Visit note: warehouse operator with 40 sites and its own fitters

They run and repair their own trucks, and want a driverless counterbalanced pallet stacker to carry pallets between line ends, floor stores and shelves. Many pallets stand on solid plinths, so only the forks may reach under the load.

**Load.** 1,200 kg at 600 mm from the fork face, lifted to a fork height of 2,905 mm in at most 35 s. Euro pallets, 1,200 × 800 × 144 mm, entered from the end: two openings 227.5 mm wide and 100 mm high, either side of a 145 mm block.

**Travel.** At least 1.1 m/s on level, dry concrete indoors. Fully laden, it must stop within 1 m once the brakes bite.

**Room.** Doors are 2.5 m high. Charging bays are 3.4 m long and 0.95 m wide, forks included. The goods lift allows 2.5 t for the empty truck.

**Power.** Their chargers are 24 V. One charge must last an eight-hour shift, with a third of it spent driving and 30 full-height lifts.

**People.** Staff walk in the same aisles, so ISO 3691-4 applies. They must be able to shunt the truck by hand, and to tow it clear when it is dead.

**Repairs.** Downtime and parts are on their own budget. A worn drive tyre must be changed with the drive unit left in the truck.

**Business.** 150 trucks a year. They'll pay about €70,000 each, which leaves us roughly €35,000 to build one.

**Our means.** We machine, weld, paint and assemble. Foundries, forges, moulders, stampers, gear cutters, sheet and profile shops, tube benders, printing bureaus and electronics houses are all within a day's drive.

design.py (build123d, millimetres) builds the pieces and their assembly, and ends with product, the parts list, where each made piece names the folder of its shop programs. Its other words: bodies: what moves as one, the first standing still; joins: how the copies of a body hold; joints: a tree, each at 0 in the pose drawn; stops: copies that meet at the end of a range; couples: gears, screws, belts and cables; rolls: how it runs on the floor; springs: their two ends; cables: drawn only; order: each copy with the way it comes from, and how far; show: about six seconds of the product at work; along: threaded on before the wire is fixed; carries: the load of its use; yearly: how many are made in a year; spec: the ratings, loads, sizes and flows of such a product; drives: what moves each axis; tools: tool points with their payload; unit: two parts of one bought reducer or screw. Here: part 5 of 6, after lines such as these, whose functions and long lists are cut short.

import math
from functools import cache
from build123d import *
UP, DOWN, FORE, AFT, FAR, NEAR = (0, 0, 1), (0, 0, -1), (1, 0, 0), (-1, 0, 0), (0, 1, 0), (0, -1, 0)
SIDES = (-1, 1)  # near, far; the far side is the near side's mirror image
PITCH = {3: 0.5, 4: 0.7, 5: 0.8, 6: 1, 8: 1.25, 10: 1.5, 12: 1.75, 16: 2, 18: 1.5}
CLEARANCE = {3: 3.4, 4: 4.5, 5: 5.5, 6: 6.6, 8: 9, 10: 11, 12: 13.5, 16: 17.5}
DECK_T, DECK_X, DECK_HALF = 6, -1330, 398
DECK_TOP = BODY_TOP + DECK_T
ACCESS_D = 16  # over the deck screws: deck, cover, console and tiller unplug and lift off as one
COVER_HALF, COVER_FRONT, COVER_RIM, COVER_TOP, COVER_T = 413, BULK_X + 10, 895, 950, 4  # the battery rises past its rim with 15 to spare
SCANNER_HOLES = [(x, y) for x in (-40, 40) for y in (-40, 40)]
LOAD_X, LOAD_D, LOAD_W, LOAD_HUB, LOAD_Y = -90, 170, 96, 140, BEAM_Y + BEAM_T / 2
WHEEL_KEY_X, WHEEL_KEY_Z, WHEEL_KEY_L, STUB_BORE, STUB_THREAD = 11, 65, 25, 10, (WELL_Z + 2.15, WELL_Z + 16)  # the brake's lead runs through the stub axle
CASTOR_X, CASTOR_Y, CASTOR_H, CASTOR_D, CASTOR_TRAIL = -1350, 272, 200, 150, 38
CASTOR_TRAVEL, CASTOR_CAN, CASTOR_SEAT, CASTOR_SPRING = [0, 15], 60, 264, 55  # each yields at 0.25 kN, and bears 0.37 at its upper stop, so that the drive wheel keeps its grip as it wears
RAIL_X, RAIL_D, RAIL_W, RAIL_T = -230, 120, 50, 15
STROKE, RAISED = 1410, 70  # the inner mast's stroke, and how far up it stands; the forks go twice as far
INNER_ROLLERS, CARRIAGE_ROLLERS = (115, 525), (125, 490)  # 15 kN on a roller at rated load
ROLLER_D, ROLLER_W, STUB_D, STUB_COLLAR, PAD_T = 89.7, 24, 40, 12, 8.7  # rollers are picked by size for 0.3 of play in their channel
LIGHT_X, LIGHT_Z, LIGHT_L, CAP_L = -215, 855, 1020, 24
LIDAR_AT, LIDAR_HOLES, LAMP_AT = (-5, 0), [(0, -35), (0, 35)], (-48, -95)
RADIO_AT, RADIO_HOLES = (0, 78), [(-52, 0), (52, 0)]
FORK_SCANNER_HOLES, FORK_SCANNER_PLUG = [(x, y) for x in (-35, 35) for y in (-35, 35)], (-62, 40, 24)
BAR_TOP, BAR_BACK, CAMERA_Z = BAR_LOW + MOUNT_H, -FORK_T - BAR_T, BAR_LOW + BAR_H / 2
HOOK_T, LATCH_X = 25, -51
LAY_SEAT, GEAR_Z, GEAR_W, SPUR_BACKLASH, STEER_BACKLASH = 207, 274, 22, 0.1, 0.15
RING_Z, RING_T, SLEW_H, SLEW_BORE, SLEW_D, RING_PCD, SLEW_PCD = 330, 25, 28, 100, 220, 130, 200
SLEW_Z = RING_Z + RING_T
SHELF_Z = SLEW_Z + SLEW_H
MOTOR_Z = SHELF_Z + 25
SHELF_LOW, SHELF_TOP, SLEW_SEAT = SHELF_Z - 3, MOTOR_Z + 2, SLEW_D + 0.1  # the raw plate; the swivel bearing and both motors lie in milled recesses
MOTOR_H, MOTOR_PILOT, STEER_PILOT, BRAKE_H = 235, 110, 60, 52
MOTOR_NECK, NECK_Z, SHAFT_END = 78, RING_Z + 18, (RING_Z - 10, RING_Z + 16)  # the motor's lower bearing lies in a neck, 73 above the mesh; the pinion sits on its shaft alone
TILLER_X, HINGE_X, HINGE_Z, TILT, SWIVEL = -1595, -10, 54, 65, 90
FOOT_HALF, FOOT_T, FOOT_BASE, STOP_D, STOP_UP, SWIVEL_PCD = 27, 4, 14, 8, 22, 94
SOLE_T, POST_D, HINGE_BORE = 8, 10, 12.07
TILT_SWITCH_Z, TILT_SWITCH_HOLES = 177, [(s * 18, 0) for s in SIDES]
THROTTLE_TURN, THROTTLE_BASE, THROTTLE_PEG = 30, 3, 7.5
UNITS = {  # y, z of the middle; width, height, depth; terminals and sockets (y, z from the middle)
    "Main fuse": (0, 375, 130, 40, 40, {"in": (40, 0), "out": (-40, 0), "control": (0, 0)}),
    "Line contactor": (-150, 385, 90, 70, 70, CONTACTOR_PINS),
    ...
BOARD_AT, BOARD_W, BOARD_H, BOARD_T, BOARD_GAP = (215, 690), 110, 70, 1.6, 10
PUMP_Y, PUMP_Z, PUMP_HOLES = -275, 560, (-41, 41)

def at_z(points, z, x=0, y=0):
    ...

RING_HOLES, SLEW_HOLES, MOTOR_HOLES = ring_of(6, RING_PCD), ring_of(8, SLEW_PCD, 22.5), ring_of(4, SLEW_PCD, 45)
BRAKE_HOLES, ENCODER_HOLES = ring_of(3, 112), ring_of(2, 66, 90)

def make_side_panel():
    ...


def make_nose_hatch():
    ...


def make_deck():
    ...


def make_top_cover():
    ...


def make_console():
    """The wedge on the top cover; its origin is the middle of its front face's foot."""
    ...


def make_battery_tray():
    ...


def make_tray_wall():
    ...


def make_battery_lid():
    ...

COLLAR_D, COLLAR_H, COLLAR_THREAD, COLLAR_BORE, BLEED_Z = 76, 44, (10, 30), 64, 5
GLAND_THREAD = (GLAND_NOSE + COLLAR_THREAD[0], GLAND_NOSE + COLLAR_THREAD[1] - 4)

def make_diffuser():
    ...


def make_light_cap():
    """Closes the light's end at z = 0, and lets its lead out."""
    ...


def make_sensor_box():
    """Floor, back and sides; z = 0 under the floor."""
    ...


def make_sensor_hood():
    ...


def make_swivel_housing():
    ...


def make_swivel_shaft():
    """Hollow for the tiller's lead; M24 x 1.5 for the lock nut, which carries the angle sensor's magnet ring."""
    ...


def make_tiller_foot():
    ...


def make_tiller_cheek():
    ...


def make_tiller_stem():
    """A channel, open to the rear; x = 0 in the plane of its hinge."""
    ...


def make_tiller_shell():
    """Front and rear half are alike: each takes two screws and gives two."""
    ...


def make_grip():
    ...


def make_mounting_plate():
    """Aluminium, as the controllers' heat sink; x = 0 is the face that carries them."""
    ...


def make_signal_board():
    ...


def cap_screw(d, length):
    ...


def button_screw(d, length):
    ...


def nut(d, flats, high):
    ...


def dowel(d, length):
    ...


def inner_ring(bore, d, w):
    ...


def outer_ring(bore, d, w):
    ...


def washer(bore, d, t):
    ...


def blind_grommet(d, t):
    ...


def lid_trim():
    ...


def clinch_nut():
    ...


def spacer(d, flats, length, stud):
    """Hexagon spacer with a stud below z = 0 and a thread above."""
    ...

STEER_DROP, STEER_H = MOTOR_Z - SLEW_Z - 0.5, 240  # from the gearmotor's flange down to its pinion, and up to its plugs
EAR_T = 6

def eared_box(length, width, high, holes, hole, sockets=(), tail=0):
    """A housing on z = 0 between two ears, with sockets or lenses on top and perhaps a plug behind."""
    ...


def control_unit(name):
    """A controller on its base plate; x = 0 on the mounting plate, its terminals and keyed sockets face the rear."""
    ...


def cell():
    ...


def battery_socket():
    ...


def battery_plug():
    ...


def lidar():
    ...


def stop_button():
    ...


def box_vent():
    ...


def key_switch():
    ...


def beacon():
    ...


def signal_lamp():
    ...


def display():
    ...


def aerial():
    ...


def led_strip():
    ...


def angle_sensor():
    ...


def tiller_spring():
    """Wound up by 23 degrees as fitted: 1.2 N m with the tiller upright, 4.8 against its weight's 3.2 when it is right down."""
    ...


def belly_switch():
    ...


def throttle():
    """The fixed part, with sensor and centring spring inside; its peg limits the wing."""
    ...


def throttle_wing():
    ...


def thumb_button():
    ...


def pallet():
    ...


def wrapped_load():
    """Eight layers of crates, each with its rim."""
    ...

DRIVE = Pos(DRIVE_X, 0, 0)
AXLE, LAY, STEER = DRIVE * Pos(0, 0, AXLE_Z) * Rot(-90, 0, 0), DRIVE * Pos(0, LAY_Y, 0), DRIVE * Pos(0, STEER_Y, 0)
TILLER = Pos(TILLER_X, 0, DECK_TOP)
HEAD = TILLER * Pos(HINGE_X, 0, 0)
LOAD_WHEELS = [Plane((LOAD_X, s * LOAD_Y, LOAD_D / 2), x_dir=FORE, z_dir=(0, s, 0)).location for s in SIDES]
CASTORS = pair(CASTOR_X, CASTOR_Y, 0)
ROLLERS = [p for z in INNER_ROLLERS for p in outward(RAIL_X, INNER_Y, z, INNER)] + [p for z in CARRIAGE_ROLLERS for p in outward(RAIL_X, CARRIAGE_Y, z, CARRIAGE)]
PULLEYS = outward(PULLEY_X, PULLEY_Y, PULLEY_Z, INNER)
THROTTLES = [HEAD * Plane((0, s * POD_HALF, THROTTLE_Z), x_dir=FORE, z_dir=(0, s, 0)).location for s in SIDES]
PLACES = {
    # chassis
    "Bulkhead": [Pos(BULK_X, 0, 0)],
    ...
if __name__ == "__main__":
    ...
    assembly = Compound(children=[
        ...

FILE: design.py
        *[place * led_strip() for place in PLACES["Light strip"]],  # Light strip
        *[place * make_diffuser() for place in PLACES["Diffuser"]],  # Diffuser
        *[place * make_light_cap() for place in PLACES["Light cap"]],  # Light cap
        *[place * cap_screw(4, 10) for place in PLACES["Light screw"]],  # Light screw
        *[place * cap_screw(4, 12) for place in PLACES["Light cap screw"]],  # Light cap screw
        *[place * make_sensor_box() for place in PLACES["Sensor box"]],  # Sensor box
        *[place * clinch_nut() for place in PLACES["Box nut"]],  # Box nut
        *[place * button_screw(5, 8) for place in PLACES["Sensor box screw"]],  # Sensor box screw
        *[place * eared_box(88, 60, 36, tuple(RADIO_HOLES), 4, ((-25, 0), (0, 0), (25, 0))) for place in PLACES["Radio"]],  # Radio
        *[place * button_screw(4, 8) for place in PLACES["Radio screw"]],  # Radio screw
        *[place * make_sensor_hood() for place in PLACES["Sensor hood"]],  # Sensor hood
        *[place * button_screw(4, 8) for place in PLACES["Sensor hood screw"]],  # Sensor hood screw
        *[place * lidar() for place in PLACES["Lidar"]],  # Lidar
        *[place * cap_screw(5, 10) for place in PLACES["Lidar screw"]],  # Lidar screw
        *[place * signal_lamp() for place in PLACES["Signal lamp"]],  # Signal lamp
        *[place * box_vent() for place in PLACES["Box vent"]],  # Box vent
        *[place * aerial() for place in PLACES["Aerial"]],  # Aerial
        *[place * make_battery_tray() for place in PLACES["Battery tray"]],  # Battery tray
        *[place * make_tray_wall() for place in PLACES["Tray wall"]],  # Tray wall
        *[place * cell() for place in PLACES["Cell"]],  # Cell
        *[place * make_battery_lid() for place in PLACES["Battery lid"]],  # Battery lid
        *[place * lid_trim() for place in PLACES["Lid trim"]],  # Lid trim
        *[place * battery_socket() for place in PLACES["Battery socket"]],  # Battery socket
        *[place * battery_plug() for place in PLACES["Battery plug"]],  # Battery plug
        *[place * cap_screw(6, 45) for place in PLACES["Socket screw"]],  # Socket screw
        *[place * make_mounting_plate() for place in PLACES["Mounting plate"]],  # Mounting plate
        *[place * cap_screw(8, 16) for place in PLACES["Mounting screw"]],  # Mounting screw
        *[place * control_unit("Main fuse") for place in PLACES["Main fuse"]],  # Main fuse
        *[place * control_unit("Line contactor") for place in PLACES["Line contactor"]],  # Line contactor
        *[place * control_unit("Safety contactor") for place in PLACES["Safety contactor"]],  # Safety contactor
        *[place * control_unit("Pump controller") for place in PLACES["Pump controller"]],  # Pump controller
        *[place * control_unit("Traction controller") for place in PLACES["Traction controller"]],  # Traction controller
        *[place * control_unit("Steering controller") for place in PLACES["Steering controller"]],  # Steering controller
        *[place * control_unit("Steering fuse") for place in PLACES["Steering fuse"]],  # Steering fuse
        *[place * control_unit("Converter fuse") for place in PLACES["Converter fuse"]],  # Converter fuse
        *[place * control_unit("Converter") for place in PLACES["Converter"]],  # Converter
        *[place * control_unit("Safety controller") for place in PLACES["Safety controller"]],  # Safety controller
        *[place * control_unit("Computer") for place in PLACES["Computer"]],  # Computer
        *[place * control_unit("Network switch") for place in PLACES["Network switch"]],  # Network switch
        *[place * control_unit("Horn") for place in PLACES["Horn"]],  # Horn
        *[place * cap_screw(5, 10) for place in PLACES["Unit screw"]],  # Unit screw
        *[place * spacer(3, 5.5, BOARD_GAP, 5) for place in PLACES["Board spacer"]],  # Board spacer
        *[place * make_signal_board() for place in PLACES["Signal board"]],  # Signal board
        *[place * cap_screw(3, 6) for place in PLACES["Board screw"]],  # Board screw
        *[place * make_side_panel() for place in PLACES["Side panel"]],  # Side panel
        *[place * button_screw(5, 8) for place in PLACES["Panel screw"]],  # Panel screw
        *[place * make_nose_hatch() for place in PLACES["Nose hatch"]],  # Nose hatch
        *[place * button_screw(5, 8) for place in PLACES["Hatch screw"]],  # Hatch screw
        *[place * make_deck() for place in PLACES["Deck"]],  # Deck
        *[place * cap_screw(8, 16) for place in PLACES["Deck screw"]],  # Deck screw
        *[place * spacer(6, 10, COVER_TOP - COVER_T - DECK_TOP, DECK_T) for place in PLACES["Cover spacer"]],  # Cover spacer
        *[place * make_top_cover() for place in PLACES["Top cover"]],  # Top cover
        *[place * washer(6.4, 18, 1.6) for place in PLACES["Cover washer"]],  # Cover washer
        *[place * button_screw(6, 16) for place in PLACES["Cover screw"]],  # Cover screw
        *[place * blind_grommet(ACCESS_D, COVER_T) for place in PLACES["Cover plug"]],  # Cover plug
        *[place * make_console() for place in PLACES["Console"]],  # Console
        *[place * clinch_nut() for place in PLACES["Console nut"]],  # Console nut
        *[place * washer(4.3, 12, 1) for place in PLACES["Console washer"]],  # Console washer
        *[place * button_screw(4, 10) for place in PLACES["Console screw"]],  # Console screw
        *[place * display() for place in PLACES["Display"]],  # Display
        *[place * button_screw(4, 10) for place in PLACES["Display screw"]],  # Display screw
        *[place * stop_button() for place in PLACES["Stop button"]],  # Stop button
        *[place * key_switch() for place in PLACES["Key switch"]],  # Key switch
        *[place * beacon() for place in PLACES["Beacon"]],  # Beacon
        *[place * nut(22, 27, 6) for place in PLACES["Panel nut"]],  # Panel nut
        *[place * make_swivel_housing() for place in PLACES["Swivel housing"]],  # Swivel housing
        *[place * button_screw(6, 16) for place in PLACES["Housing screw"]],  # Housing screw
        *[place * dowel(POST_D, 30) for place in PLACES["Swivel stop"]],  # Swivel stop
        *[place * inner_ring(25, 47, 12) for place in PLACES["Tiller bearing inner"]],  # Tiller bearing inner
        *[place * outer_ring(25, 47, 12) for place in PLACES["Tiller bearing outer"]],  # Tiller bearing outer
        *[place * make_swivel_shaft() for place in PLACES["Swivel shaft"]],  # Swivel shaft
        *[place * nut(24, 32, 8) for place in PLACES["Lock nut"]],  # Lock nut
        *[place * angle_sensor() for place in PLACES["Tiller sensor"]],  # Tiller sensor
        *[place * cap_screw(4, 20) for place in PLACES["Tiller sensor screw"]],  # Tiller sensor screw
        *[place * make_tiller_foot() for place in PLACES["Tiller foot"]],  # Tiller foot
        *[place * make_tiller_cheek() for place in PLACES["Tiller cheek"]],  # Tiller cheek
        *[place * dowel(STOP_D, 55) for place in PLACES["Tilt stop"]],  # Tilt stop
        *[place * dowel(12, 55) for place in PLACES["Hinge pin"]],  # Hinge pin
        *[place * tiller_spring() for place in PLACES["Tiller spring"]],  # Tiller spring
        *[place * make_tiller_stem() for place in PLACES["Tiller stem"]],  # Tiller stem
        *[place * eared_box(26, 20, 10, tuple(TILT_SWITCH_HOLES), CLEARANCE[3]) for place in PLACES["Tilt switch"]],  # Tilt switch
        *[place * cap_screw(3, 10) for place in PLACES["Tilt switch screw"]],  # Tilt switch screw
        *[place * make_tiller_shell() for place in PLACES["Tiller shell"]],  # Tiller shell
        *[place * make_grip() for place in PLACES["Grip"]],  # Grip
        *[place * button_screw(4, 16) for place in PLACES["Shell screw"]],  # Shell screw
        *[place * belly_switch() for place in PLACES["Belly switch"]],  # Belly switch
        *[place * throttle() for place in PLACES["Throttle"]],  # Throttle
        *[place * throttle_wing() for place in PLACES["Throttle wing"]],  # Throttle wing
        *[place * thumb_button() for place in PLACES["Thumb button"]],  # Thumb button
        *[place * pallet() for place in PLACES["Pallet"]],  # Pallet
        *[place * wrapped_load() for place in PLACES["Load"]],  # Load
    ])


RED, LIME, DARK, MACHINE_GREY = "#c8202c paint", "#c3d22a paint", "#2f3332 paint", "#62686c paint"
BLACK, TREAD = "black plastic", "#5e4630 rubber"


def made(folder, material, finish, **more):
    return {"folder": folder, "material": material, "finish": finish, **more}


def tapped(d, points, way, depth):
    return [{"male": False, "d": d, "pitch": PITCH[d], "from": p, "to": list(Vector(p) + Vector(way) * depth)} for p in points]


def fine(male, d, pitch, z0, z1):
    return [{"male": male, "d": d, "pitch": pitch, "from": [0, 0, z0], "to": [0, 0, z1]}]


def stud(d, z0, z1):
    return fine(True, d, PITCH[d], z0, z1)


PANEL_THREAD = fine(True, 22, 1, -16, 0)
CASTOR = "sprung swivel castor 150 x 40, polyurethane, 400 kg, 15 mm travel, compression spring of wire 4, outside 44, 5 coils, free length 85, 8 N/mm"
WHEEL_BRAKE = "spring-applied four-disc load wheel brake 24 V 30 W, 70 N m, with two captive release screws"
HUB_BEARING = "double-row tapered roller wheel bearing 40x80x45, sealed and preset, 105 kN"
BRAKE = "spring-applied brake 24 V 25 W, two-stage: 6 N m to stop, 16 N m to hold, with two captive release screws"
MOTOR = "AC traction motor 24 V 1.5 kW, 3000 rpm, 4.8 N m, for an overhung pinion"
THROTTLE = "butterfly throttle, spring-centred, Hall sensor 24 V, three wires, snap-in"
ROLLER = "mast roller bearing 40 x 89.7 x 32, cylindrical rollers, 60 kN"

PIECES = {
    "Bulkhead": made("bulkhead", "structural steel S355", RED),
    "Floor": made("floor", "structural steel S355", RED),
    "Drive wall": made("drive_wall", "structural steel S355", RED),
    "Skirt": made("skirt", "mild steel S235", RED),
    "Nose floor": made("nose_floor", "mild steel S235", RED),
    "Castor plate": made("castor_plate", "structural steel S355", RED),
    "Ledge": made("ledge", "mild steel S235", RED),
    "Scanner shelf": made("scanner_shelf", "mild steel S235", RED),
    "Tow eye": made("tow_eye", "structural steel S355", RED),
    "Beam": made("beam", "structural steel S355", DARK),
    "Battery wall": made("battery_wall", "structural steel S355", DARK),
    "Cheek": made("cheek", "structural steel S355", DARK),
    "Sill": made("sill", "structural steel S355", DARK),
    "Cable tray": made("cable_tray", "mild steel S235", DARK),
    "Stub axle": made("stub_axle", "alloy steel 42CrMo4", "steel", threads=fine(True, 20, 1.5, *STUB_THREAD)),
    "Trunnion": made("trunnion", "steel C45", "zinc steel"),
    "Trunnion screw": {"bought": "ISO4017 M12x40"},
    "Counterweight": made("counterweight", "mild steel S235", DARK),
    "Counterweight bolt": {"bought": "ISO4017 M16x260"},
    "Nose weight": made("nose_weight", "mild steel S235", DARK),
    "Nose weight stud": {"bought": "ROD M16x340"},
    "Nose weight nut": {"bought": "ISO4032 M16"},
    "Nose grommet": {"bought": "cable grommet 22 x 28 x 6", "finish": "black rubber", "grams": 5, "material": "rubber NBR"},
    "Load hub": made("load_hub", "steel C45", "#7d8a92 paint"),
    "Load tyre": {"bought": "bonded tread 170 x 96 x 140, polyurethane 95 Shore A, 1900 kg", "finish": TREAD, "grams": 850},
    "Load bearing inner": {"bought": HUB_BEARING, "finish": "steel", "grams": 380},
    "Load bearing outer": {"bought": HUB_BEARING, "finish": "steel", "grams": 600},
    "Wheel circlip": {"bought": "circlip DIN 472 80x2.5", "finish": "blackened steel", "grams": 22, "material": "spring steel", "flexible": True},
    "Load spacer": made("load_spacer", "steel C45", "steel"),
    "Wheel cap": {"bought": "sealing cap 47x4 NBR", "finish": "black rubber", "grams": 10, "material": "rubber NBR"},
    "Wheel brake": {"bought": WHEEL_BRAKE, "finish": "blackened steel", "grams": 2700},
    "Wheel brake disc": {"bought": WHEEL_BRAKE, "finish": "steel", "grams": 400},
    "Wheel key": {"bought": "parallel key DIN 6885 A 8x7x25", "finish": "steel", "grams": 10},
    "Wheel washer": {"bought": "hardened washer EN 14399-6 21x37x4", "finish": "zinc steel", "grams": 22},
    "Wheel nut": {"bought": "ISO4035 M20x1.5"},
    "Brake pin": {"bought": "ISO2338 6x28"},
    "Castor top": {"bought": CASTOR, "finish": "zinc steel", "grams": 2100},
    "Castor stem": {"bought": CASTOR, "finish": "zinc steel", "grams": 750},
    "Castor spring": {"bought": CASTOR, "finish": "spring steel", "grams": 85, "material": "spring steel"},
    "Castor fork": {"bought": CASTOR, "finish": "zinc steel", "grams": 1300},
    "Castor wheel": {"bought": CASTOR, "finish": TREAD, "grams": 1700},
    "Castor screw": {"bought": "ISO4762 M8x16"},
    "Gear case": made("gear_case", "ductile iron", MACHINE_GREY),
    "Lay shim": {"bought": "pack of shim rings DIN 988 42x52, 1 mm nominal", "finish": "steel", "grams": 6},
    "Lay bearing inner": {"bought": "tapered roller bearing 30205", "finish": "steel", "grams": 52},
    "Lay bearing outer": {"bought": "tapered roller bearing 30205", "finish": "steel", "grams": 98},
    "Bevel pinion": {"bought": "spiral bevel reducer set 6:45, module 3, case-hardened and lapped", "finish": "steel", "grams": 580},
    "Crown wheel": {"bought": "spiral bevel reducer set 6:45, module 3, case-hardened and lapped", "finish": "steel", "grams": 1800},
    "Lay key": {"bought": "parallel key DIN 6885 A 8x7x22", "finish": "steel", "grams": 9},
    "Lay gear": made("lay_gear", "case-hardening steel 16MnCr5", "steel"),
    "Top bearing inner": {"bought": "tapered roller bearing 30204", "finish": "steel", "grams": 42},
    "Top bearing outer": {"bought": "tapered roller bearing 30204", "finish": "steel", "grams": 78},
    "Top shim": {"bought": "pack of shim rings DIN 988 37x47, 1 mm nominal", "finish": "steel", "grams": 5},
    "Case dowel": {"bought": "ISO2338 6x20"},
    "Case lid": made("case_lid", "structural steel S355", MACHINE_GREY),
    "Case screw": {"bought": "ISO4762 M8x35"},
    "Ring gear": made("ring_gear", "steel C45", "steel"),
    "Pinion seal": {"bought": "shaft seal DIN 3760 40x62x7 NBR", "finish": "black rubber", "grams": 20, "material": "rubber NBR"},
    "Swivel inner": {"bought": "four-point swivel bearing 100 x 220 x 28, sealed", "finish": "steel", "grams": 2100},
    "Swivel outer": {"bought": "four-point swivel bearing 100 x 220 x 28, sealed", "finish": "steel", "grams": 3300, "threads": tapped(8, at_z(SLEW_HOLES, SLEW_H), DOWN, 25)},
    "Ring screw": {"bought": "ISO4762 M10x55"},
    "Axle bearing inner": {"bought": "tapered roller bearing 30207", "finish": "steel", "grams": 115},
    "Axle bearing outer": {"bought": "tapered roller bearing 30207", "finish": "steel", "grams": 214},
    "Axle seal": {"bought": "shaft seal DIN 3760 45x72x8 NBR", "finish": "black rubber", "grams": 30, "material": "rubber NBR"},
    "Wheel shaft": made("wheel_shaft", "alloy steel 42CrMo4", "steel"),
    "Shaft spacer": made("shaft_spacer", "free-cutting steel 11SMnPb30", "steel"),
    "Crown key": {"bought": "parallel key DIN 6885 A 10x8x45", "finish": "steel", "grams": 27},
    "Crown shim": {"bought": "pack of shim rings DIN 988 30x42, 1 mm nominal", "finish": "steel", "grams": 5},
    "Drum cover": made("drum_cover", "steel C45", MACHINE_GREY),
    "Drum seal": {"bought": "ORING 143x3", "material": "rubber NBR"},

    "Drum screw": {"bought": "ISO4762 M6x20"},
    "Plug washer": {"bought": "copper sealing ring DIN 7603 A 10x16x1", "finish": "copper", "grams": 1},
    "Oil plug": {"bought": "ISO4762 M10x16"},
    "Breather": {"bought": "gearbox breather M10 with splash baffle and filter", "finish": "brass", "grams": 28, "threads": stud(10, -10, 0)},
    "Cover bearing inner": {"bought": "tapered roller bearing 30206", "finish": "steel", "grams": 80},
    "Cover bearing outer": {"bought": "tapered roller bearing 30206", "finish": "steel", "grams": 150},
    "Axle cap": made("axle_cap", "free-cutting steel 11SMnPb30", "zinc steel"),
    "Axle cap screw": {"bought": "ISO10642 M10x25"},
    "Sealing cap": {"bought": "sealing cap 62x7 NBR", "finish": "black rubber", "grams": 25, "material": "rubber NBR"},
    "Wheel centre": made("wheel_centre", "cast iron", MACHINE_GREY),
    "Drive tyre": {"bought": "bonded tread 245 x 76 x 190, polyurethane 93 Shore A, 1300 kg", "finish": TREAD, "grams": 2400},
    "Wheel screw": {"bought": "ISO4762 M10x25"},
    "Bracket shelf": made("bracket_shelf", "structural steel S355", DARK),
    "Bracket back": made("bracket_back", "structural steel S355", DARK),
    "Bracket gusset": made("bracket_gusset", "structural steel S355", DARK),
    "Swivel screw": {"bought": "ISO4762 M8x45"},
    "Traction stator": {"bought": MOTOR, "finish": "aluminium", "grams": 14200, "threads": tapped(6, at_z(BRAKE_HOLES, MOTOR_H), DOWN, 14)},
    "Traction rotor": {"bought": MOTOR, "finish": "steel", "grams": 7400, "threads": tapped(6, [(0, 0, SHAFT_END[0] - MOTOR_Z)], UP, 18)},
    "Motor pinion": made("motor_pinion", "case-hardening steel 16MnCr5", "steel"),
    "Motor key": {"bought": "parallel key DIN 6885 A 6x6x20", "finish": "steel", "grams": 5},
    "Pinion screw": {"bought": "ISO4762 M6x55"},
    "Motor screw": {"bought": "ISO4762 M10x35"},
    "Brake": {"bought": BRAKE, "finish": "blackened steel", "grams": 3200, "threads": tapped(4, at_z(ENCODER_HOLES, BRAKE_H), DOWN, 10)},
    "Brake disc": {"bought": BRAKE, "finish": "steel", "grams": 300},
    "Brake key": {"bought": "parallel key DIN 6885 A 6x6x16", "finish": "steel", "grams": 4},
    "Brake screw": {"bought": "ISO4762 M6x60"},
    "Encoder": {"bought": "hollow-shaft safety encoder, two channels, 1024 lines, 24 V", "finish": BLACK, "grams": 200},
    "Encoder screw": {"bought": "ISO4762 M4x10"},
    "Steering motor": {"bought": "planetary geared motor 24 V 300 W, 50:1, 60 rpm, 38 N m, with two-channel absolute encoder", "finish": "#25282a paint", "grams": 4300},
    "Steering output": {"bought": "planetary geared motor 24 V 300 W, 50:1, 60 rpm, 38 N m, with two-channel absolute encoder", "finish": "steel", "grams": 450, "threads": tapped(6, [(0, 0, -STEER_DROP - RING_T - 0.5)], UP, 17)},
    "Steering key": {"bought": "parallel key DIN 6885 A 6x6x20", "finish": "steel", "grams": 5},
    "Steering pinion": made("steering_pinion", "steel C45", "steel"),
    "Shaft cap": made("shaft_cap", "free-cutting steel 11SMnPb30", "zinc steel"),
    "Shaft cap screw": {"bought": "ISO10642 M6x20"},
    "Steering screw": {"bought": "ISO4762 M6x25"},
    "Steering sensor": {"bought": "inductive tooth sensor M12x1, 24 V", "finish": "chrome", "grams": 40, "threads": fine(True, 12, 1, 0, SHELF_TOP - SLEW_Z - 2)},
    "Bracket bolt": {"bought": "ISO4017 M16x35"},
    "Mast foot": made("mast_foot", "structural steel S355", DARK),
    "Foot wall": made("foot_wall", "structural steel S355", DARK),
    "Near rail": made("near_rail", "structural steel S355", DARK),
    "Far rail": made("far_rail", "structural steel S355", DARK),
    "Ram seat": made("ram_seat", "structural steel S355", DARK),
    "Mid tie": made("mid_tie", "structural steel S355", DARK),
    "Top tie": made("top_tie", "structural steel S355", DARK),
    "Mast hook": made("mast_hook", "structural steel S355", DARK),
    "Cable duct": made("cable_duct", "mild steel S235", DARK),
    "Sensor arm": made("sensor_arm", "mild steel S235", DARK),
    "Mast shim": {"bought": "pack of slotted machinery shims 50 x 50, slot 13, 5 mm nominal", "finish": "steel", "grams": 80},
    "Mast washer": {"bought": "hardened washer DIN 6340 13x35x5", "finish": "blackened steel", "grams": 33},
    "Mast bolt": {"bought": "ISO4017 M12x40"},
    "Tie grommet": {"bought": "ribbed cable grommet 21 x 24 x 30", "finish": "black rubber", "grams": 5, "material": "rubber NBR"},
    "Mast guard": made("mast_guard", "steel DC01", DARK),
    "Guard screw": {"bought": "ISO7380 M6x12"},
    "Cylinder foot": made("cylinder_foot", "structural steel S355", DARK),
    "Cylinder tube": made("cylinder_tube", "structural steel S355", DARK),
    "Cylinder collar": made("cylinder_collar", "structural steel S355", DARK, threads=fine(False, 60, 2, *COLLAR_THREAD)),
    "Gland": made("gland", "ductile iron", "blackened steel", threads=fine(True, 60, 2, *GLAND_THREAD)),
    "Gland seal": {"bought": "ORING 59x3", "material": "rubber NBR"},
    "Guide bush": {"bought": "plain bearing bush 40x44x30, PTFE on bronze", "finish": "bronze", "grams": 58},
    "Rod seal": {"bought": "rod seal 40x48x6.3 to ISO 5597, NBR, 250 bar", "finish": "#2b5fa8 rubber", "grams": 4, "material": "rubber NBR"},
    "Wiper": {"bought": "rod wiper 40x50x7, metal-cased", "finish": "black rubber", "grams": 9, "material": "rubber NBR"},
    "Bleed valve": {"bought": "bleed valve M6, taper thread, 250 bar", "finish": "zinc steel", "grams": 6, "threads": stud(6, -7, 0)},
    "Cylinder rod": made("cylinder_rod", "hardened shaft steel", "chrome"),
    "Piston": made("piston", "ductile iron", "steel"),
    "Piston screw": {"bought": "ISO4762 M12x30"},
    "Guide ring": {"bought": "slit piston guide ring 50x45x9.7 to ISO 10766, fabric and resin", "finish": "#8a6a3c plastic", "grams": 5},
    "Rod screw": {"bought": "ISO4017 M12x45"},
    "Port seal": {"bought": "bonded seal M18, 18.7 x 26 x 1.5, steel with NBR lip", "finish": "zinc steel", "grams": 3},
    "Burst valve": {"bought": "hose burst valve, straight, M18x1.5 to ISO 9974, 250 bar", "finish": "zinc steel", "grams": 260, "threads": stud(18, 0, 17)},
    "Hose tee": {"bought": "hydraulic manifold block, three ports G3/8, 250 bar", "finish": "zinc steel", "grams": 1850},
    "Tee screw": {"bought": "ISO4762 M6x20"},
    "Power unit": {"bought": "hydraulic power unit 24 V 2.2 kW, gear pump 7.5 l/min at 135 bar, relief, check and proportional lowering valves, 8 l tank", "finish": "#3b3f42 paint", "grams": 25000, "threads": tapped(10, [(0, y, 0) for y in PUMP_HOLES], FORE, 20)},
    "Power unit screw": {"bought": "ISO4762 M10x30"},
    "Inner rail": made("inner_rail", "structural steel S355", DARK),
    "Inner tie": made("inner_tie", "structural steel S355", DARK),
    "Mast head": made("mast_head", "structural steel S355", DARK),
    "Pulley lug": made("pulley_lug", "structural steel S355", DARK),
    "Pulley axle": made("pulley_axle", "hardened shaft steel", "steel"),
    "Chain pulley": made("chain_pulley", "alloy steel 42CrMo4", "blackened steel"),
    "Pulley bearing inner": {"bought": "double-row ball bearing 3305-2RS C3", "finish": "steel", "grams": 120},
    "Pulley bearing outer": {"bought": "double-row ball bearing 3305-2RS C3", "finish": "steel", "grams": 230},
    "Pulley spacer": made("pulley_spacer", "free-cutting steel 11SMnPb30", "steel"),
    "Cable pulley": made("cable_pulley", "acetal (POM)", BLACK),
    "Keeper pin": {"bought": "spring pin ISO 8752 8x60", "finish": "blackened steel", "grams": 14, "material": "spring steel"},
    "Spring eye": {"bought": "eye bolt DIN 580 M8", "finish": "zinc steel", "grams": 55, "threads": stud(8, -13, 0)},
    "Cable spring": {"bought": "extension spring with loops, wire 1.6, outside 16, 60 coils, free length 124, 0.37 N/mm, 8 N of initial tension", "finish": "spring steel", "grams": 44, "material": "spring steel"},
    "Spring hanger": made("spring_hanger", "mild steel S235", DARK),
    "Roller stub": made("roller_stub", "structural steel S355", "steel"),
    "Mast roller inner": {"bought": ROLLER, "finish": "steel", "grams": 315},
    "Mast roller outer": {"bought": ROLLER, "finish": "steel", "grams": 720},
    "Thrust pad": made("thrust_pad", "phosphor bronze", "bronze"),
    "Pad screw": {"bought": "ISO10642 M8x20"},
    "Chain anchor": {"bought": "leaf chain anchor M16 for BL534, 50 kN", "finish": "zinc steel", "grams": 240, "threads": stud(16, -55, 25)},
    "Anchor nut": {"bought": "ISO4032 M16"},
    "Roller plate": made("roller_plate", "structural steel S355", DARK),
    "Anchor plate": made("anchor_plate", "structural steel S355", DARK),
    "Clamp post": made("clamp_post", "mild steel S235", DARK),
    "Cable clamp": {"bought": "strain-relief clamp for two cables of 5 mm", "finish": BLACK, "grams": 15},
    "Clamp screw": {"bought": "ISO4762 M5x16"},
    "Carriage bar": made("carriage_bar", "structural steel S355", DARK),
    "Hook bar": made("hook_bar", "structural steel S355", DARK),
    "End plate": made("end_plate", "structural steel S355", DARK),
    "End rib": made("end_rib", "mild steel S235", DARK),
    "End screw": {"bought": "ISO4017 M12x35"},
    "Fork latch": {"bought": "sprung locking plunger M18x1.5, pin 15", "finish": "zinc steel", "grams": 140, "threads": stud(18, 1 - HOOK_T, 0)},
    "Fork arm": {"bought": "forged fork arm 100 x 40 x 1150, ISO 2328 class 2B, quenched and tempered, 1000 kg at 500 mm", "finish": DARK, "grams": 49000, "material": "alloy steel 42CrMo4",
                 "threads": tapped(18, [(LATCH_X, 0, BAR_TOP + HOOK_T)], DOWN, HOOK_T)},
    "Pallet camera": {"bought": "3D time-of-flight camera 24 V 10 W, powered over Ethernet", "finish": BLACK, "grams": 450},
    "Pallet switch": {"bought": "photoelectric sensor 24 V, background suppression", "finish": "#2b5fa8 plastic", "grams": 30},
    "Eye screw": {"bought": "ISO4762 M5x16"},
    "Pallet switch screw": {"bought": "ISO4762 M4x12"},
    "Height encoder": {"bought": "absolute draw-wire encoder 3 m, CANopen, 24 V", "finish": "aluminium", "grams": 500},
    "Height encoder screw": {"bought": "ISO4762 M5x16"},
    "Limit switch": {"bought": "inductive limit switch 24 V, senses at 8 mm", "finish": "#e07b1a plastic", "grams": 60},
    "Limit switch screw": {"bought": "ISO4762 M5x16"},
    "Mast stop": {"bought": "emergency stop button in a housing, two break contacts, 24 V", "finish": "#8c1a1e plastic", "grams": 130},
    "Mast stop screw": {"bought": "ISO4762 M4x12"},
    "Fork scanner": {"bought": "compact safety laser scanner 275 degrees, 24 V 4 W", "finish": BLACK, "grams": 670, "threads": tapped(5, at_z(FORK_SCANNER_HOLES, 0), UP, 12)},
    "Fork scanner screw": {"bought": "ISO7380 M5x30"},
    "Scanner": {"bought": "safety laser scanner 275 degrees, 24 V 7 W", "finish": BLACK, "grams": 1150, "threads": tapped(5, at_z(SCANNER_HOLES, 0), UP, 12)},
    "Scanner screw": {"bought": "ISO7380 M5x20"},
    "Scanner hood": made("scanner_hood", "steel DC01", LIME),
    "Scanner hood screw": {"bought": "ISO7380 M5x12"},
    "Light rail": made("light_rail", "aluminium 6063-T6", "black anodised aluminium"),
    "Light strip": {"bought": "RGB LED lamp strip 24 V 14 W, 960 mm, self-adhesive", "finish": "#ff4a4a plastic", "grams": 110},
    "Diffuser": made("diffuser", "PC", "#ffe4e4 plastic"),
    "Light cap": made("light_cap", "PA12", BLACK),
    "Light screw": {"bought": "ISO4762 M4x10"},
    "Light cap screw": {"bought": "ISO4762 M4x12"},
    "Sensor box": made("sensor_box", "steel DC01", LIME),
    "Box nut": {"bought": "CLINCH M4"},
    "Sensor box screw": {"bought": "ISO7380 M5x8"},
    "Radio": {"bought": "WLAN and 5G client with two Ethernet ports, 24 V 6 W, powered over Ethernet", "finish": MACHINE_GREY, "grams": 350, "threads": tapped(4, at_z(RADIO_HOLES, 0), UP, EAR_T)},
    "Radio screw": {"bought": "ISO7380 M4x8"},
    "Sensor hood": made("sensor_hood", "steel DC01", LIME),
    "Sensor hood screw": {"bought": "ISO7380 M4x8"},
    "Lidar": {"bought": "3D navigation lidar 360 degrees, 24 V 10 W", "finish": "#3d464d paint", "grams": 1000, "threads": tapped(5, at_z(LIDAR_HOLES, 0), UP, 10)},
    "Lidar screw": {"bought": "ISO4762 M5x10"},
    "Signal lamp": {"bought": "LED signal lamp 24 V 3 W, 22 mm mount", "finish": "#d8c39a plastic", "grams": 160, "threads": PANEL_THREAD},
    "Box vent": {"bought": "vent plug with membrane, 22 mm mount", "finish": BLACK, "grams": 15, "threads": PANEL_THREAD},
    "Aerial": {"bought": "dual-band rod aerial on a 480 mm pole, M12", "finish": BLACK, "grams": 260, "threads": stud(12, -20, 0)},
    "Battery tray": made("battery_tray", "mild steel S235", LIME),
    "Tray wall": made("tray_wall", "mild steel S235", LIME),
    "Cell": {"bought": "lead-acid traction cell 2 V 540 Ah, 6 PzS", "finish": "#55595c plastic", "grams": 31000},
    "Battery lid": made("battery_lid", "steel DC01", LIME),
    "Lid trim": {"bought": "edge protection profile for 2 mm sheet, self-adhesive, 250 mm", "finish": "black rubber", "grams": 8, "material": "rubber NBR"},
    "Battery socket": {"bought": "battery connector DIN 43589, 160 A 24 V, socket", "finish": BLACK, "grams": 300},
    "Battery plug": {"bought": "battery connector DIN 43589, 160 A 24 V, plug", "finish": BLACK, "grams": 300},
    "Socket screw": {"bought": "ISO4762 M6x45"},
    "Mounting plate": made("mounting_plate", "aluminium 5052-H32", "aluminium"),
    "Mounting screw": {"bought": "ISO4762 M8x16"},
    "Main fuse": {"bought": "strip fuse 160 A 48 V in a holder, with a 10 A control fuse", "finish": BLACK, "grams": 180},
    "Line contactor": {"bought": "DC contactor 24 V coil, 200 A, with mirror contact", "finish": BLACK, "grams": 650},
    "Safety contactor": {"bought": "DC contactor 24 V coil, 200 A, with mirror contact", "finish": BLACK, "grams": 650},
    "Pump controller": {"bought": "DC pump motor controller 24 V 200 A with valve driver, precharge and safe torque off, CAN", "finish": MACHINE_GREY, "grams": 1300},
    "Traction controller": {"bought": "AC traction controller 24 V 180 A with brake driver, precharge and safe torque off, CAN", "finish": MACHINE_GREY, "grams": 2300},
    "Steering controller": {"bought": "steering controller 24 V 40 A with precharge and safe torque off, CAN", "finish": MACHINE_GREY, "grams": 700},
    "Steering fuse": {"bought": "bolt-down fuse 40 A 32 V in a holder", "finish": BLACK, "grams": 50},
    "Converter fuse": {"bought": "bolt-down fuse 20 A 32 V in a holder", "finish": BLACK, "grams": 50},
    "Converter": {"bought": "isolated DC/DC converter 24 V to 24 V, 300 W, with enable input", "finish": "aluminium", "grams": 600},
    "Safety controller": {"bought": "safety controller 24 V, PL e, with speed and angle monitor and 2 A outputs", "finish": "#e8c81e plastic", "grams": 600},
    "Computer": {"bought": "fanless navigation computer 24 V 45 W", "finish": "#25282a paint", "grams": 2200},
    "Network switch": {"bought": "Ethernet switch 24 V 4 W, with 40 W of power over Ethernet", "finish": "#2b5fa8 plastic", "grams": 350},
    "Horn": {"bought": "horn 24 V 6 W", "finish": BLACK, "grams": 150},
    "Unit screw": {"bought": "ISO4762 M5x10"},
    "Board spacer": {"bought": "hexagon spacer M3 x 10, male-female", "finish": "brass", "grams": 2, "threads": stud(3, -5, 0) + tapped(3, [(0, 0, BOARD_GAP)], DOWN, 6.6)},
    "Signal board": made("signal_board", "FR4", "green"),
    "Board screw": {"bought": "ISO4762 M3x6"},
    "Side panel": made("side_panel", "steel DC01", DARK),
    "Panel screw": {"bought": "ISO7380 M5x8"},
    "Nose hatch": made("nose_hatch", "steel DC01", RED),
    "Hatch screw": {"bought": "ISO7380 M5x8"},
    "Deck": made("deck", "mild steel S235", DARK),
    "Deck screw": {"bought": "ISO4762 M8x16"},
    "Cover spacer": {"bought": "hexagon spacer M6 x 35, male-female", "finish": "zinc steel", "grams": 22, "threads": stud(6, -DECK_T, 0) + tapped(6, [(0, 0, COVER_TOP - COVER_T - DECK_TOP)], DOWN, 13.2)},
    "Top cover": made("top_cover", "ABS", "#44484a plastic"),
    "Cover washer": {"bought": "ISO7093 M6", "finish": "blackened steel"},
    "Cover screw": {"bought": "ISO7380 M6x16"},
    "Cover plug": {"bought": "blind grommet 16 x 4", "finish": "#44484a rubber", "grams": 2, "material": "rubber NBR"},
    "Console": made("console", "steel DC01", LIME),
    "Console nut": {"bought": "CLINCH M4"},
    "Console washer": {"bought": "ISO7093 M4"},
    "Console screw": {"bought": "ISO7380 M4x10"},
    "Display": {"bought": "touch display 7 inch, 24 V 6 W", "finish": BLACK, "grams": 600},
    "Display screw": {"bought": "ISO7380 M4x10"},
    "Stop button": {"bought": "emergency stop button 22 mm, two break contacts, 24 V", "finish": "#d01820 plastic", "grams": 60, "threads": PANEL_THREAD},
    "Key switch": {"bought": "key switch 22 mm, off, manual, automatic, 24 V 10 A", "finish": "chrome", "grams": 70, "threads": PANEL_THREAD},
    "Beacon": {"bought": "LED beacon lamp 24 V 4 W, amber, 22 mm mount", "finish": "#f5a73c plastic", "grams": 180, "threads": PANEL_THREAD},
    "Panel nut": {"bought": "panel nut M22x1", "finish": BLACK, "grams": 3, "threads": fine(False, 22, 1, 0, 6)},
    "Swivel housing": made("swivel_housing", "aluminium 6061-T6", "black anodised aluminium"),
    "Housing screw": {"bought": "ISO7380 M6x16"},
    "Swivel stop": {"bought": "hardened dowel pin ISO 8734 10x30", "finish": "steel", "grams": 18},
    "Tiller bearing inner": {"bought": "ball bearing 6005-2RS C3", "finish": "steel", "grams": 28},
    "Tiller bearing outer": {"bought": "ball bearing 6005-2RS C3", "finish": "steel", "grams": 52},
    "Swivel shaft": made("swivel_shaft", "structural steel S355", "steel", threads=fine(True, 24, 1.5, -52, -41.15)),
    "Lock nut": {"bought": "self-locking nut M24x1.5 with magnet ring", "finish": "zinc steel", "grams": 25, "threads": fine(False, 24, 1.5, 0, 8)},
    "Tiller sensor": {"bought": "hollow-shaft angle sensor 24 V, two channels", "finish": BLACK, "grams": 60},
    "Tiller sensor screw": {"bought": "ISO4762 M4x20"},
    "Tiller foot": made("tiller_foot", "structural steel S355", RED),
    "Tiller cheek": made("tiller_cheek", "mild steel S235", RED),
    "Tilt stop": {"bought": "hardened dowel pin ISO 8734 8x55", "finish": "steel", "grams": 21},
    "Hinge pin": {"bought": "ISO2338 12x55"},
    "Tiller spring": {"bought": "torsion spring, wire 3.5, bore 15, 8 coils, 3.1 N m/rad, 4.8 N m", "finish": "spring steel", "grams": 41, "material": "spring steel"},
    "Tiller stem": made("tiller_stem", "mild steel S235", RED),
    "Tilt switch": {"bought": "inclination switch 24 V, open in the upper and lower braking zones", "finish": BLACK, "grams": 15},
    "Tilt switch screw": {"bought": "ISO4762 M3x10"},
    "Tiller shell": made("tiller_shell", "PA6-GF30", "#b81c28 plastic"),
    "Grip": made("grip", "mild steel S235", "#2a2c2e paint"),
    "Shell screw": {"bought": "thread-forming screw for plastics 4x16", "finish": "blackened steel", "grams": 2, "threads": fine(True, 4, -1.8, -16, 0)},
    "Belly switch": {"bought": "anti-crush reversing switch 24 V, snap-in", "finish": "#4a3034 plastic", "grams": 70},
    "Throttle": {"bought": THROTTLE, "finish": "#4a3034 plastic", "grams": 10},
    "Throttle wing": {"bought": THROTTLE, "finish": "#4a3034 plastic", "grams": 15},
    "Thumb button": {"bought": "push button 16 mm, 24 V, snap-in", "finish": BLACK, "grams": 8},
    "Pallet": {"bought": "Euro pallet EPAL 1", "finish": "pine", "grams": 25000, "material": "pine", "prop": True},
    "Load": {"bought": "film-wrapped stack of empty crates", "finish": "#6f7c93 plastic", "grams": 120000, "prop": True},
}


def copies(*names):
    """Every copy of these pieces; a name that has its number stands for that copy alone."""
    return [c for n in names for c in ([f"{n}-{k + 1}" for k in range(len(PLACES[n]))] if n in PLACES else [n])]


def place_of(copy):
    name, _, number = copy.rpartition("-")
    return PLACES[name][int(number) - 1]


def spot(frame, *point):
    return [round(c, 3) for c in (frame * Pos(*point)).position]


def on_side(side, *names):
    return [c for c in copies(*names) if place_of(c).position.Y * side > 0]


def nearest(copy, name):
    return min(copies(name), key=lambda c: (place_of(c).position - place_of(copy).position).length)


def joined(how, name, *others):
    """Each copy of name to every copy of the others."""
    return [[a, b, how] for a in copies(name) for b in copies(*others)]


def seated(how, name, other):
    """Each copy of name to the nearest copy of other."""
    return [[a, nearest(a, other), how] for a in copies(name)]


def numbered(name, numbers):
    return [f"{name}-{k}" for k in numbers]


def roller_parts(numbers, *names):
    return [c for name in names for c in numbered(name, numbers)]


BUSHED = {"Ram seat": range(1, 5), "Top tie": range(5, 7), "Mid tie": range(7, 11)}
ROLLER_FIXED = ("Roller stub", "Mast roller inner", "Thrust pad", "Pad screw")
BODIES = {
    "chassis": [],
    "gear case": copies("Gear case", "Lay bearing outer", "Top bearing outer", "Case dowel", "Case lid", "Case screw", "Lay shim", "Top shim", "Ring gear", "Pinion seal", "Swivel inner",
                        "Ring screw", "Axle bearing outer", "Axle seal", "Drum cover", "Drum seal", "Drum screw", "Plug washer", "Oil plug", "Breather", "Cover bearing outer", "Sealing cap"),
    "drive wheel": copies("Wheel shaft", "Axle bearing inner", "Shaft spacer", "Crown key", "Crown wheel", "Crown shim", "Cover bearing inner", "Axle cap-1", "Axle cap screw-1", "Wheel centre", "Drive tyre", "Wheel screw"),
    "lay shaft": copies("Bevel pinion", "Lay bearing inner", "Lay key", "Lay gear", "Top bearing inner"),
    "rotor": copies("Motor pinion", "Traction rotor", "Motor key", "Pinion screw", "Brake key", "Brake disc"),
    "steering shaft": copies("Steering output", "Steering key", "Steering pinion", "Shaft cap", "Shaft cap screw"),
    "inner mast": copies("Inner rail", "Inner tie", "Mast head", "Pulley lug", "Pulley axle", "Keeper pin", "Pulley bearing inner", "Pulley spacer", "Cylinder rod", "Piston", "Piston screw", "Guide ring", "Rod screw")
    + roller_parts((2, 3), "Axle cap", "Axle cap screw") + roller_parts(range(1, 5), *ROLLER_FIXED),
    "carriage": copies("Roller plate", "Anchor plate", "Carriage bar", "Hook bar", "End plate", "End rib", "End screw", "Fork arm", "Fork latch", "Pallet camera", "Pallet switch", "Eye screw", "Pallet switch screw")
    + copies("Clamp post", "Cable clamp-2", "Pallet", "Load") + numbered("Clamp screw", (3, 4)) + numbered("Chain anchor", (3, 4)) + numbered("Anchor nut", (3, 4, 7, 8)) + roller_parts(range(5, 9), *ROLLER_FIXED),
    "cable pulley": copies("Cable pulley"),
    "tiller foot": copies("Swivel shaft", "Tiller bearing inner", "Lock nut", "Tiller foot", "Tiller cheek", "Tilt stop", "Hinge pin", "Tiller spring"),
    "tiller": copies("Tiller stem", "Tilt switch", "Tilt switch screw", "Tiller shell", "Grip", "Shell screw", "Belly switch", "Throttle", "Thumb button"),
    **{f"roller {k}": [f"Mast roller outer-{k}"] for k in range(1, 9)},
}
NAMED_SIDES = list(zip(SIDES, ("near", "far")))
for s, word in NAMED_SIDES:
    BODIES[f"{word} load wheel"] = on_side(s, "Load hub", "Load tyre", "Load bearing outer", "Wheel circlip", "Brake pin", "Wheel brake disc")
    BODIES[f"{word} castor stem"] = on_side(s, "Castor stem")
    BODIES[f"{word} castor"] = on_side(s, "Castor fork")
    BODIES[f"{word} castor wheel"] = on_side(s, "Castor wheel")
    BODIES[f"{word} pulley"] = on_side(s, "Chain pulley", "Pulley bearing outer")
    BODIES[f"{word} throttle"] = on_side(s, "Throttle wing")


def hinge(name, on, moves, frame, axis, **more):
    return {"name": name, "type": "hinge", "on": on, "moves": moves, "at": spot(frame, 0, 0, 0), "axis": axis, **more}


TRAVEL = [-RAISED, STROKE - RAISED]
# The steering has no stops: its range is the controller's. The tiller only commands an angle, and stays upright when the truck drives itself.
JOINTS = [
    hinge("steering", "chassis", "gear case", DRIVE * Pos(0, 0, SLEW_Z + SLEW_H / 2), UP, range=[-90, 90]),
    hinge("traction", "gear case", "drive wheel", AXLE, FAR),
    hinge("lay shaft", "gear case", "lay shaft", LAY * Pos(0, 0, GEAR_Z), UP),
    hinge("rotor", "gear case", "rotor", DRIVE * Pos(0, 0, RING_Z), UP),
    hinge("steering shaft", "chassis", "steering shaft", STEER * Pos(0, 0, SHELF_Z), UP),
    {"name": "lift", "type": "slide", "on": "chassis", "moves": "inner mast", "at": [RAIL_X, 0, INNER_ROLLERS[1]], "axis": UP, "range": TRAVEL},
    {"name": "carriage", "type": "slide", "on": "inner mast", "moves": "carriage", "at": [RAIL_X, 0, CARRIAGE_ROLLERS[1]], "axis": UP, "range": TRAVEL},
    hinge("cable pulley", "inner mast", "cable pulley", PLACES["Cable pulley"][0], FAR),
    hinge("tiller swivel", "chassis", "tiller foot", TILLER, UP, range=[-SWIVEL, SWIVEL], holds_by="hand"),
    hinge("tiller tilt", "tiller foot", "tiller", HEAD * Pos(0, 0, HINGE_Z), NEAR, range=[0, TILT]),
    *[hinge(f"roller {k}", "inner mast" if k < 5 else "carriage", f"roller {k}", ROLLERS[k - 1] * Pos(0, 0, STUB_COLLAR + ROLLER_W / 2), FAR) for k in range(1, 9)],
]
for k, (s, word) in enumerate(NAMED_SIDES):
    JOINTS += [
        hinge(f"{word} load wheel", "chassis", f"{word} load wheel", LOAD_WHEELS[k] * Pos(0, 0, LOAD_W / 2), FAR),
        {"name": f"{word} castor stem", "type": "slide", "on": "chassis", "moves": f"{word} castor stem", "at": spot(CASTORS[k], 0, 0, CASTOR_H), "axis": UP, "range": CASTOR_TRAVEL},
        hinge(f"{word} castor", f"{word} castor stem", f"{word} castor", CASTORS[k] * Pos(0, 0, CASTOR_H - 35), UP),
        hinge(f"{word} castor wheel", f"{word} castor", f"{word} castor wheel", PLACES["Castor wheel"][k], FAR),
        hinge(f"{word} pulley", "inner mast", f"{word} pulley", PULLEYS[k], FAR),
        hinge(f"{word} throttle", "tiller", f"{word} throttle", THROTTLES[k] * Pos(0, 0, 12), FAR, range=[-THROTTLE_TURN, THROTTLE_TURN], holds_by="hand"),
    ]

# All welds are MAG fillets, but for the cylinder feet's, which are TIG butt welds in a groove, and the tiller foot's TIG fillet.
# Screws and nuts in the drive unit, wheels, cylinders, mast and carriage are set with medium thread locker.
JOINS = [
    *joined("weld", "Floor", "Bulkhead", "Drive wall"), *joined("weld", "Beam", "Bulkhead", "Battery wall"), *joined("weld", "Cheek", "Battery wall"), *joined("weld", "Sill", "Bulkhead", "Battery wall"), *seated("weld", "Sill", "Cheek"),
    *joined("weld", "Skirt", "Bulkhead", "Drive wall", "Castor plate", "Ledge", "Scanner shelf", "Nose floor", "Tow eye"), *joined("weld", "Cable tray", "Bulkhead", "Battery wall"),
    *joined("weld", "Castor plate", "Drive wall"), *seated("press", "Stub axle", "Beam"), *seated("press", "Wheel cap", "Wheel brake"),
    *joined("weld", "Bracket shelf", "Bracket back", "Bracket gusset"), *joined("weld", "Bracket back", "Bracket gusset"),
    *joined("weld", "Near rail", "Mast foot", "Ram seat", "Mid tie", "Top tie", "Mast hook-1"), *joined("weld", "Far rail", "Mast foot", "Ram seat", "Mid tie", "Top tie", "Mast hook-2"),
    *joined("weld", "Foot wall", "Mast foot", "Ram seat"), *joined("weld", "Cable duct", "Mid tie", "Top tie"), *joined("weld", "Sensor arm", "Top tie"),
    *seated("weld", "Cylinder foot", "Cylinder tube"), *seated("weld", "Cylinder collar", "Cylinder tube"),
    *joined("weld", "Inner rail", "Inner tie", "Mast head"), *joined("weld", "Mast head", "Pulley lug"),
    *[[f"Roller stub-{k}", f"{'Inner rail' if k < 5 else 'Roller plate'}-{2 - k % 2}", "weld"] for k in range(1, 9)],
    *joined("weld", "Roller plate", "Anchor plate", "Carriage bar", "Hook bar"), *joined("weld", "Clamp post", "Anchor plate"), *seated("weld", "End rib", "End plate"),
    *joined("weld", "Battery tray", "Tray wall"), *joined("weld", "Tiller foot", "Swivel shaft", "Tiller cheek"),
    *seated("glue", "Load tyre", "Load hub"), *joined("glue", "Drive tyre", "Wheel centre"), *seated("press", "Load bearing outer", "Load hub"), *seated("press", "Brake pin", "Load hub"), *seated("snap", "Wheel circlip", "Load hub"),
    *joined("press", "Gear case", "Lay bearing outer", "Axle bearing outer", "Axle seal", "Case dowel"), *joined("press", "Case lid", "Top bearing outer"),
    *joined("press", "Drum cover", "Cover bearing outer", "Sealing cap"), *joined("press", "Ring gear", "Pinion seal"), *joined("press", "Bevel pinion", "Lay bearing inner", "Top bearing inner"),
    *joined("press", "Wheel shaft", "Axle bearing inner", "Cover bearing inner"), *joined("press", "Traction rotor", "Motor pinion", "Brake disc"),
    *seated("press", "Pulley bearing outer", "Chain pulley"), *seated("press", "Wiper", "Gland"), *seated("press", "Guide bush", "Gland"),
    *joined("press", "Swivel housing", "Tiller bearing outer", "Swivel stop"), *joined("press", "Tiller cheek", "Tilt stop", "Hinge pin"),
    *joined("snap", "Tiller shell-1", "Belly switch", "Throttle", "Thumb button-1", "Thumb button-2"), *joined("snap", "Tiller shell-2", "Belly switch", "Throttle", "Thumb button-3", "Thumb button-4"),
    *joined("press", "Keeper pin", "Pulley lug-1", "Pulley lug-2"), *joined("linked", "Cable spring", "Spring eye", "Spring hanger"),
    *joined("press", "Console", "Console nut"), *joined("press", "Sensor box", "Box nut"),
    *[pair for name, numbers in BUSHED.items() for pair in joined("press", name, *numbered("Tie grommet", numbers))],
    *joined("press", "Battery plug", "Battery socket"), *seated("glue", "Light strip", "Light rail"), *joined("glue", "Lid trim", "Battery lid"),
    *joined("rests", "Battery tray", "Beam"), *joined("rests", "Cell", "Battery tray"), *joined("rests", "Battery lid", "Tray wall"), *joined("rests", "Pallet", "Fork arm"), *joined("rests", "Load", "Pallet"),
]


# ---------------------------------------------------------------- order of assembly


def put(way, travel, *names):
    return [{"put": copies(*names), "from": way, "travel": travel}]


def singly(way, travel, *names):
    return [step for c in copies(*names) for step in put(way, travel, c)]


def axial(travel, *names):
    """Screws, pins and rings, each from the side that its own z points to."""
    ways = {}
    for c in copies(*names):
        way = (place_of(c) * Pos(0, 0, 1)).position - place_of(c).position
        ways.setdefault(tuple(round(v, 4) + 0 for v in way), []).append(c)
    return [step for way, some in ways.items() for step in put(way, travel, *some)]


def flanks(travel, *names):
    return [step for s in SIDES for step in put((0, s, 0), travel, *on_side(s, *names))]


def rings(name, *numbers):
    return [f"{name} {ring}-{k}" for k in numbers or (1,) for ring in ("inner", "outer")]


def group(name, *steps):
    return [{"group": name, "steps": [step for some in steps for step in some]}]


def first(*names):
    return [{"put": copies(*names)}]


def by_path(path, *names):
    return [{"put": copies(*names), "path": path}]


def rollers(numbers):
    return [step for k in numbers for step in axial(40, *rings("Mast roller", k))] + axial(30, *numbered("Thrust pad", numbers)) + axial(30, *numbered("Pad screw", numbers))


def load_wheel(k, s):
    out, back, name = (0, s, 0), (0, -s, 0), f"load wheel {k}"
    steps = group(name, first(f"Load hub-{k}"), put(out, 110, f"Load tyre-{k}"), put(out, 110, *rings("Load bearing", k)), put(out, 60, f"Wheel circlip-{k}"), put(out, 60, *on_side(s, "Brake pin")))
    return (steps + put(back, 160, f"Stub axle-{k}") + put(out, 110, f"Load spacer-{k}") + put(out, 120, f"@{name}") + by_path([[10, 0, 0], [0, s * 60, 0]], f"Wheel key-{k}")
            + put(out, 70, f"Wheel brake-{k}", f"Wheel brake disc-{k}"))


def cylinder(k):
    one = lambda name: f"{name}-{k}"
    return (group(f"rod {k}", first(one("Piston")), [{"put": [one("Guide ring")], "in_place": "opened"}], put(UP, 40, one("Cylinder rod")), put(DOWN, 60, one("Piston screw")))
            + group(f"gland {k}", first(one("Gland")), put(DOWN, 80, one("Gland seal")), put(DOWN, 40, one("Guide bush")), put(UP, 25, one("Rod seal")), put(UP, 15, one("Wiper")))
            + group(f"cylinder {k}", first(one("Cylinder tube")), put(DOWN, 30, one("Cylinder foot")), put(UP, 40, one("Cylinder collar")), put(UP, 1500, f"@rod {k}"), put(UP, 260, f"@gland {k}"), axial(20, one("Bleed valve")))
            + put(UP, 1700, f"@cylinder {k}"))


def pulley(k, s):
    out = (0, s, 0)
    return group(f"pulley {k}", first(f"Chain pulley-{k}"), put(out, 30, *rings("Pulley bearing", k)), put((0, -s, 0), 20, f"Pulley spacer-{k}"), put(out, 20, f"Pulley spacer-{k + 2}")) + put(AFT, 200, f"@pulley {k}")


CHASSIS_STEPS = [
    first("Bulkhead"), put(AFT, 50, "Floor"), put(AFT, 50, "Drive wall"), put(FORE, 50, "Beam"), put(UP, 150, "Battery wall"), put(DOWN, 120, "Cable tray"), flanks(50, "Sill"), flanks(50, "Cheek"),
    put(AFT, 50, "Castor plate"), put(AFT, 1000, "Skirt"), put(UP, 50, "Ledge"), put(AFT, 100, "Scanner shelf"), put(DOWN, 60, "Nose floor"), put(AFT, 50, "Tow eye"),
    load_wheel(1, -1), load_wheel(2, 1), flanks(35, "Wheel washer"), flanks(35, "Wheel nut"), flanks(15, "Wheel cap"),
    *[put(DOWN, 340, *on_side(s, "Castor top", "Castor stem", "Castor spring", "Castor fork", "Castor wheel")) for s in SIDES], axial(25, "Castor screw"),
    *[by_path([[0, -s * 30, 0], [0, 0, 300]], f"Trunnion-{k + 1}") for k, s in enumerate(SIDES)], axial(50, "Trunnion screw"),
    by_path([[0, 0, 25], [0, 100, 0], [100, 0, 0]], "Battery socket"), axial(55, "Socket screw"),
    singly(UP, 900, "Counterweight"), axial(270, "Counterweight bolt"),
    *[by_path([[55, 0, 0], [0, 0, 290], [80, 0, 0], [0, 0, 700]], weight) for weight in copies("Nose weight")],
    *[by_path([[0, 0, 325], [120, 0, 0], [0, 0, 600]], name) for name in ("Nose weight stud", "Nose weight nut")], axial(20, "Nose grommet"),
]
# The lay shim sets the bevel pinion's mounting distance, and the top shim 0 to 0.05 of play in its taper rollers, with the lid drawn home.
# Each cup is pressed home on its shim first, the lid lying on its back on the press table; shaft and lid then go on without force.
DRIVE_STEPS = [
    group("lay shaft", first("Bevel pinion"), put(DOWN, 70, "Lay bearing inner"), put(FORE, 15, "Lay key"), put(UP, 60, "Lay gear"), put(UP, 25, "Top bearing inner")),
    group("case lid", first("Case lid"), put(DOWN, 25, "Top shim"), put(DOWN, 25, "Top bearing outer")),
    group("drum cover", first("Drum cover"), put(NEAR, 20, "Drum seal")),
    group("wheel", first("Wheel centre"), put(NEAR, 90, "Drive tyre")),
    group("bracket", first("Bracket back"), put(AFT, 50, "Bracket shelf"), put(UP, 50, "Bracket gusset")),
    group("motor", first("Traction stator", "Traction rotor"), put(FORE, 15, "Motor key", "Brake key"), put(DOWN, 35, "Motor pinion"), axial(65, "Pinion screw"),
          put(UP, 90, "Brake", "Brake disc"), axial(70, "Brake screw"), put(UP, 40, "Encoder"), axial(20, "Encoder screw")),
    group("steering drive", first("Steering motor", "Steering output"), put(FORE, 15, "Steering key"), put(DOWN, 35, "Steering pinion"), axial(20, "Shaft cap"), axial(30, "Shaft cap screw")),
    group("drive unit", first("Gear case"), put(UP, 110, "Lay shim"), put(UP, 110, "Lay bearing outer"), put(UP, 150, "@lay shaft"), put(UP, 20, "Case dowel"), put(UP, 40, "@case lid"), axial(50, "Case screw"),
          put(UP, 80, "Ring gear"), put(UP, 70, "Pinion seal"), put(UP, 50, "Swivel inner", "Swivel outer"), axial(70, "Ring screw"),
          put(NEAR, 40, *rings("Axle bearing")), put(NEAR, 20, "Axle seal"), put(NEAR, 160, "Wheel shaft"), put(FAR, 130, "Shaft spacer"), by_path([[10, 0, 0], [0, 80, 0]], "Crown key"), put(FAR, 90, "Crown wheel"),
          put(FAR, 25, "Crown shim"), put(FAR, 40, "@drum cover"), axial(10, "Plug washer"), axial(30, "Drum screw", "Oil plug", "Breather"),
          put(FAR, 50, *rings("Cover bearing")), put(FAR, 35, "Axle cap-1"), axial(50, "Axle cap screw-1"), put(FAR, 20, "Sealing cap"),
          put(NEAR, 90, "@wheel"), axial(35, "Wheel screw"), put(UP, 80, "@bracket"), axial(55, "Swivel screw"), put(UP, 150, "@motor"), axial(45, "Motor screw"),
          put(UP, 100, "@steering drive"), axial(35, "Steering screw"), put(UP, 60, "Steering sensor")),
    put(UP, 950, "@drive unit"), axial(45, "Bracket bolt"),
]
ELECTRIC_STEPS = [
    group("controls", first("Mounting plate"), put(AFT, 30, *UNITS), axial(20, "Unit screw"), axial(15, "Board spacer"), put(AFT, 20, "Signal board"), axial(15, "Board screw")),
    put(UP, 650, "@controls"), axial(110, "Mounting screw"), put(UP, 650, "Power unit"), axial(40, "Power unit screw"),
    put(UP, 100, "Scanner"), axial(30, "Scanner screw"), put(AFT, 350, "Scanner hood"), axial(20, "Scanner hood screw"),
]
MAST_STEPS = [
    group("outer mast", first("Mast foot"), put(UP, 50, "Near rail", "Far rail"), put(AFT, 50, "Foot wall"), put(AFT, 50, "Ram seat", "Mid tie", "Top tie"), flanks(40, "Mast hook"),
          put(AFT, 60, "Cable duct", "Sensor arm"), cylinder(1), cylinder(2), put(DOWN, 20, "Port seal"),
          put(DOWN, 30, "Burst valve"), axial(35, "Tie grommet"), put(UP, 40, "Fork scanner"), axial(40, "Fork scanner screw")),
    put(UP, 750, "@outer mast"), put(UP, 110, "Mast shim-2", "Mast shim-4"), *[by_path([[0, -s * 75, -10], [200, 0, 0], [0, 0, 160], [300, 0, 0]], f"Mast shim-{s + 2}") for s in SIDES], axial(15, "Mast washer"), axial(50, "Mast bolt"),
    put(FORE, 280, "Hose tee"), axial(30, "Tee screw"),
    flanks(30, "Light rail"), axial(20, "Light screw"), flanks(30, "Light strip"), put(UP, LIGHT_L + 20, "Diffuser"), flanks(40, "Light cap"), axial(40, "Light cap screw"),
    put(UP, 60, "Height encoder"), axial(25, "Height encoder screw"), put(DOWN, 40, "Limit switch"), axial(20, "Limit switch screw"), axial(30, "Mast stop"), axial(20, "Mast stop screw"),
    *[group(f"anchor {k}", first(f"Chain anchor-{k}"), put(DOWN, 80, f"Anchor nut-{k}")) for k in range(1, 5)],
    put(UP, 70, "@anchor 1"), put(UP, 70, "@anchor 2"), put(DOWN, 35, "Anchor nut-5", "Anchor nut-6"),
    group("cable hanger", first("Spring hanger"), put(AFT, 20, "Cable clamp-1"), axial(25, "Clamp screw-1", "Clamp screw-2")), put(UP, 25, "Spring eye"), put(AFT, 100, "@cable hanger"),
    [{"put": copies("Cable spring"), "in_place": "opened"}],
    group("carriage", first("Anchor plate"), put(UP, 30, "Clamp post"), put(FORE, 20, "Cable clamp-2"), axial(25, "Clamp screw-3", "Clamp screw-4"), flanks(30, "Roller plate"), put(FORE, 60, "Carriage bar", "Hook bar"), axial(25, *numbered("Roller stub", range(5, 9))), rollers(range(5, 9)),
          flanks(260, "Fork arm"), axial(50, "Fork latch"), flanks(30, "End plate"), flanks(30, "End rib"), axial(45, "End screw"),
          put(FORE, 80, "Pallet camera", "Pallet switch"), axial(20, "Eye screw", "Pallet switch screw"), put(UP, 70, "@anchor 3"), put(UP, 70, "@anchor 4"), put(DOWN, 40, "Anchor nut-7", "Anchor nut-8")),
    group("inner mast", first("Mast head"), put(DOWN, 100, "Pulley lug"), put(DOWN, 50, "Inner rail"), put(AFT, 50, "Inner tie"), axial(25, *numbered("Roller stub", range(1, 5))), rollers(range(1, 5)),
          pulley(1, -1), pulley(2, 1), put(AFT, 200, "Cable pulley"), put(NEAR, 400, "Pulley axle"), axial(20, "Axle cap-2", "Axle cap-3"), axial(35, "Axle cap screw-2", "Axle cap screw-3"),
          by_path([[0, -115, 0], [0, 0, -150]], "Keeper pin"), put(DOWN, 700, "@carriage")),
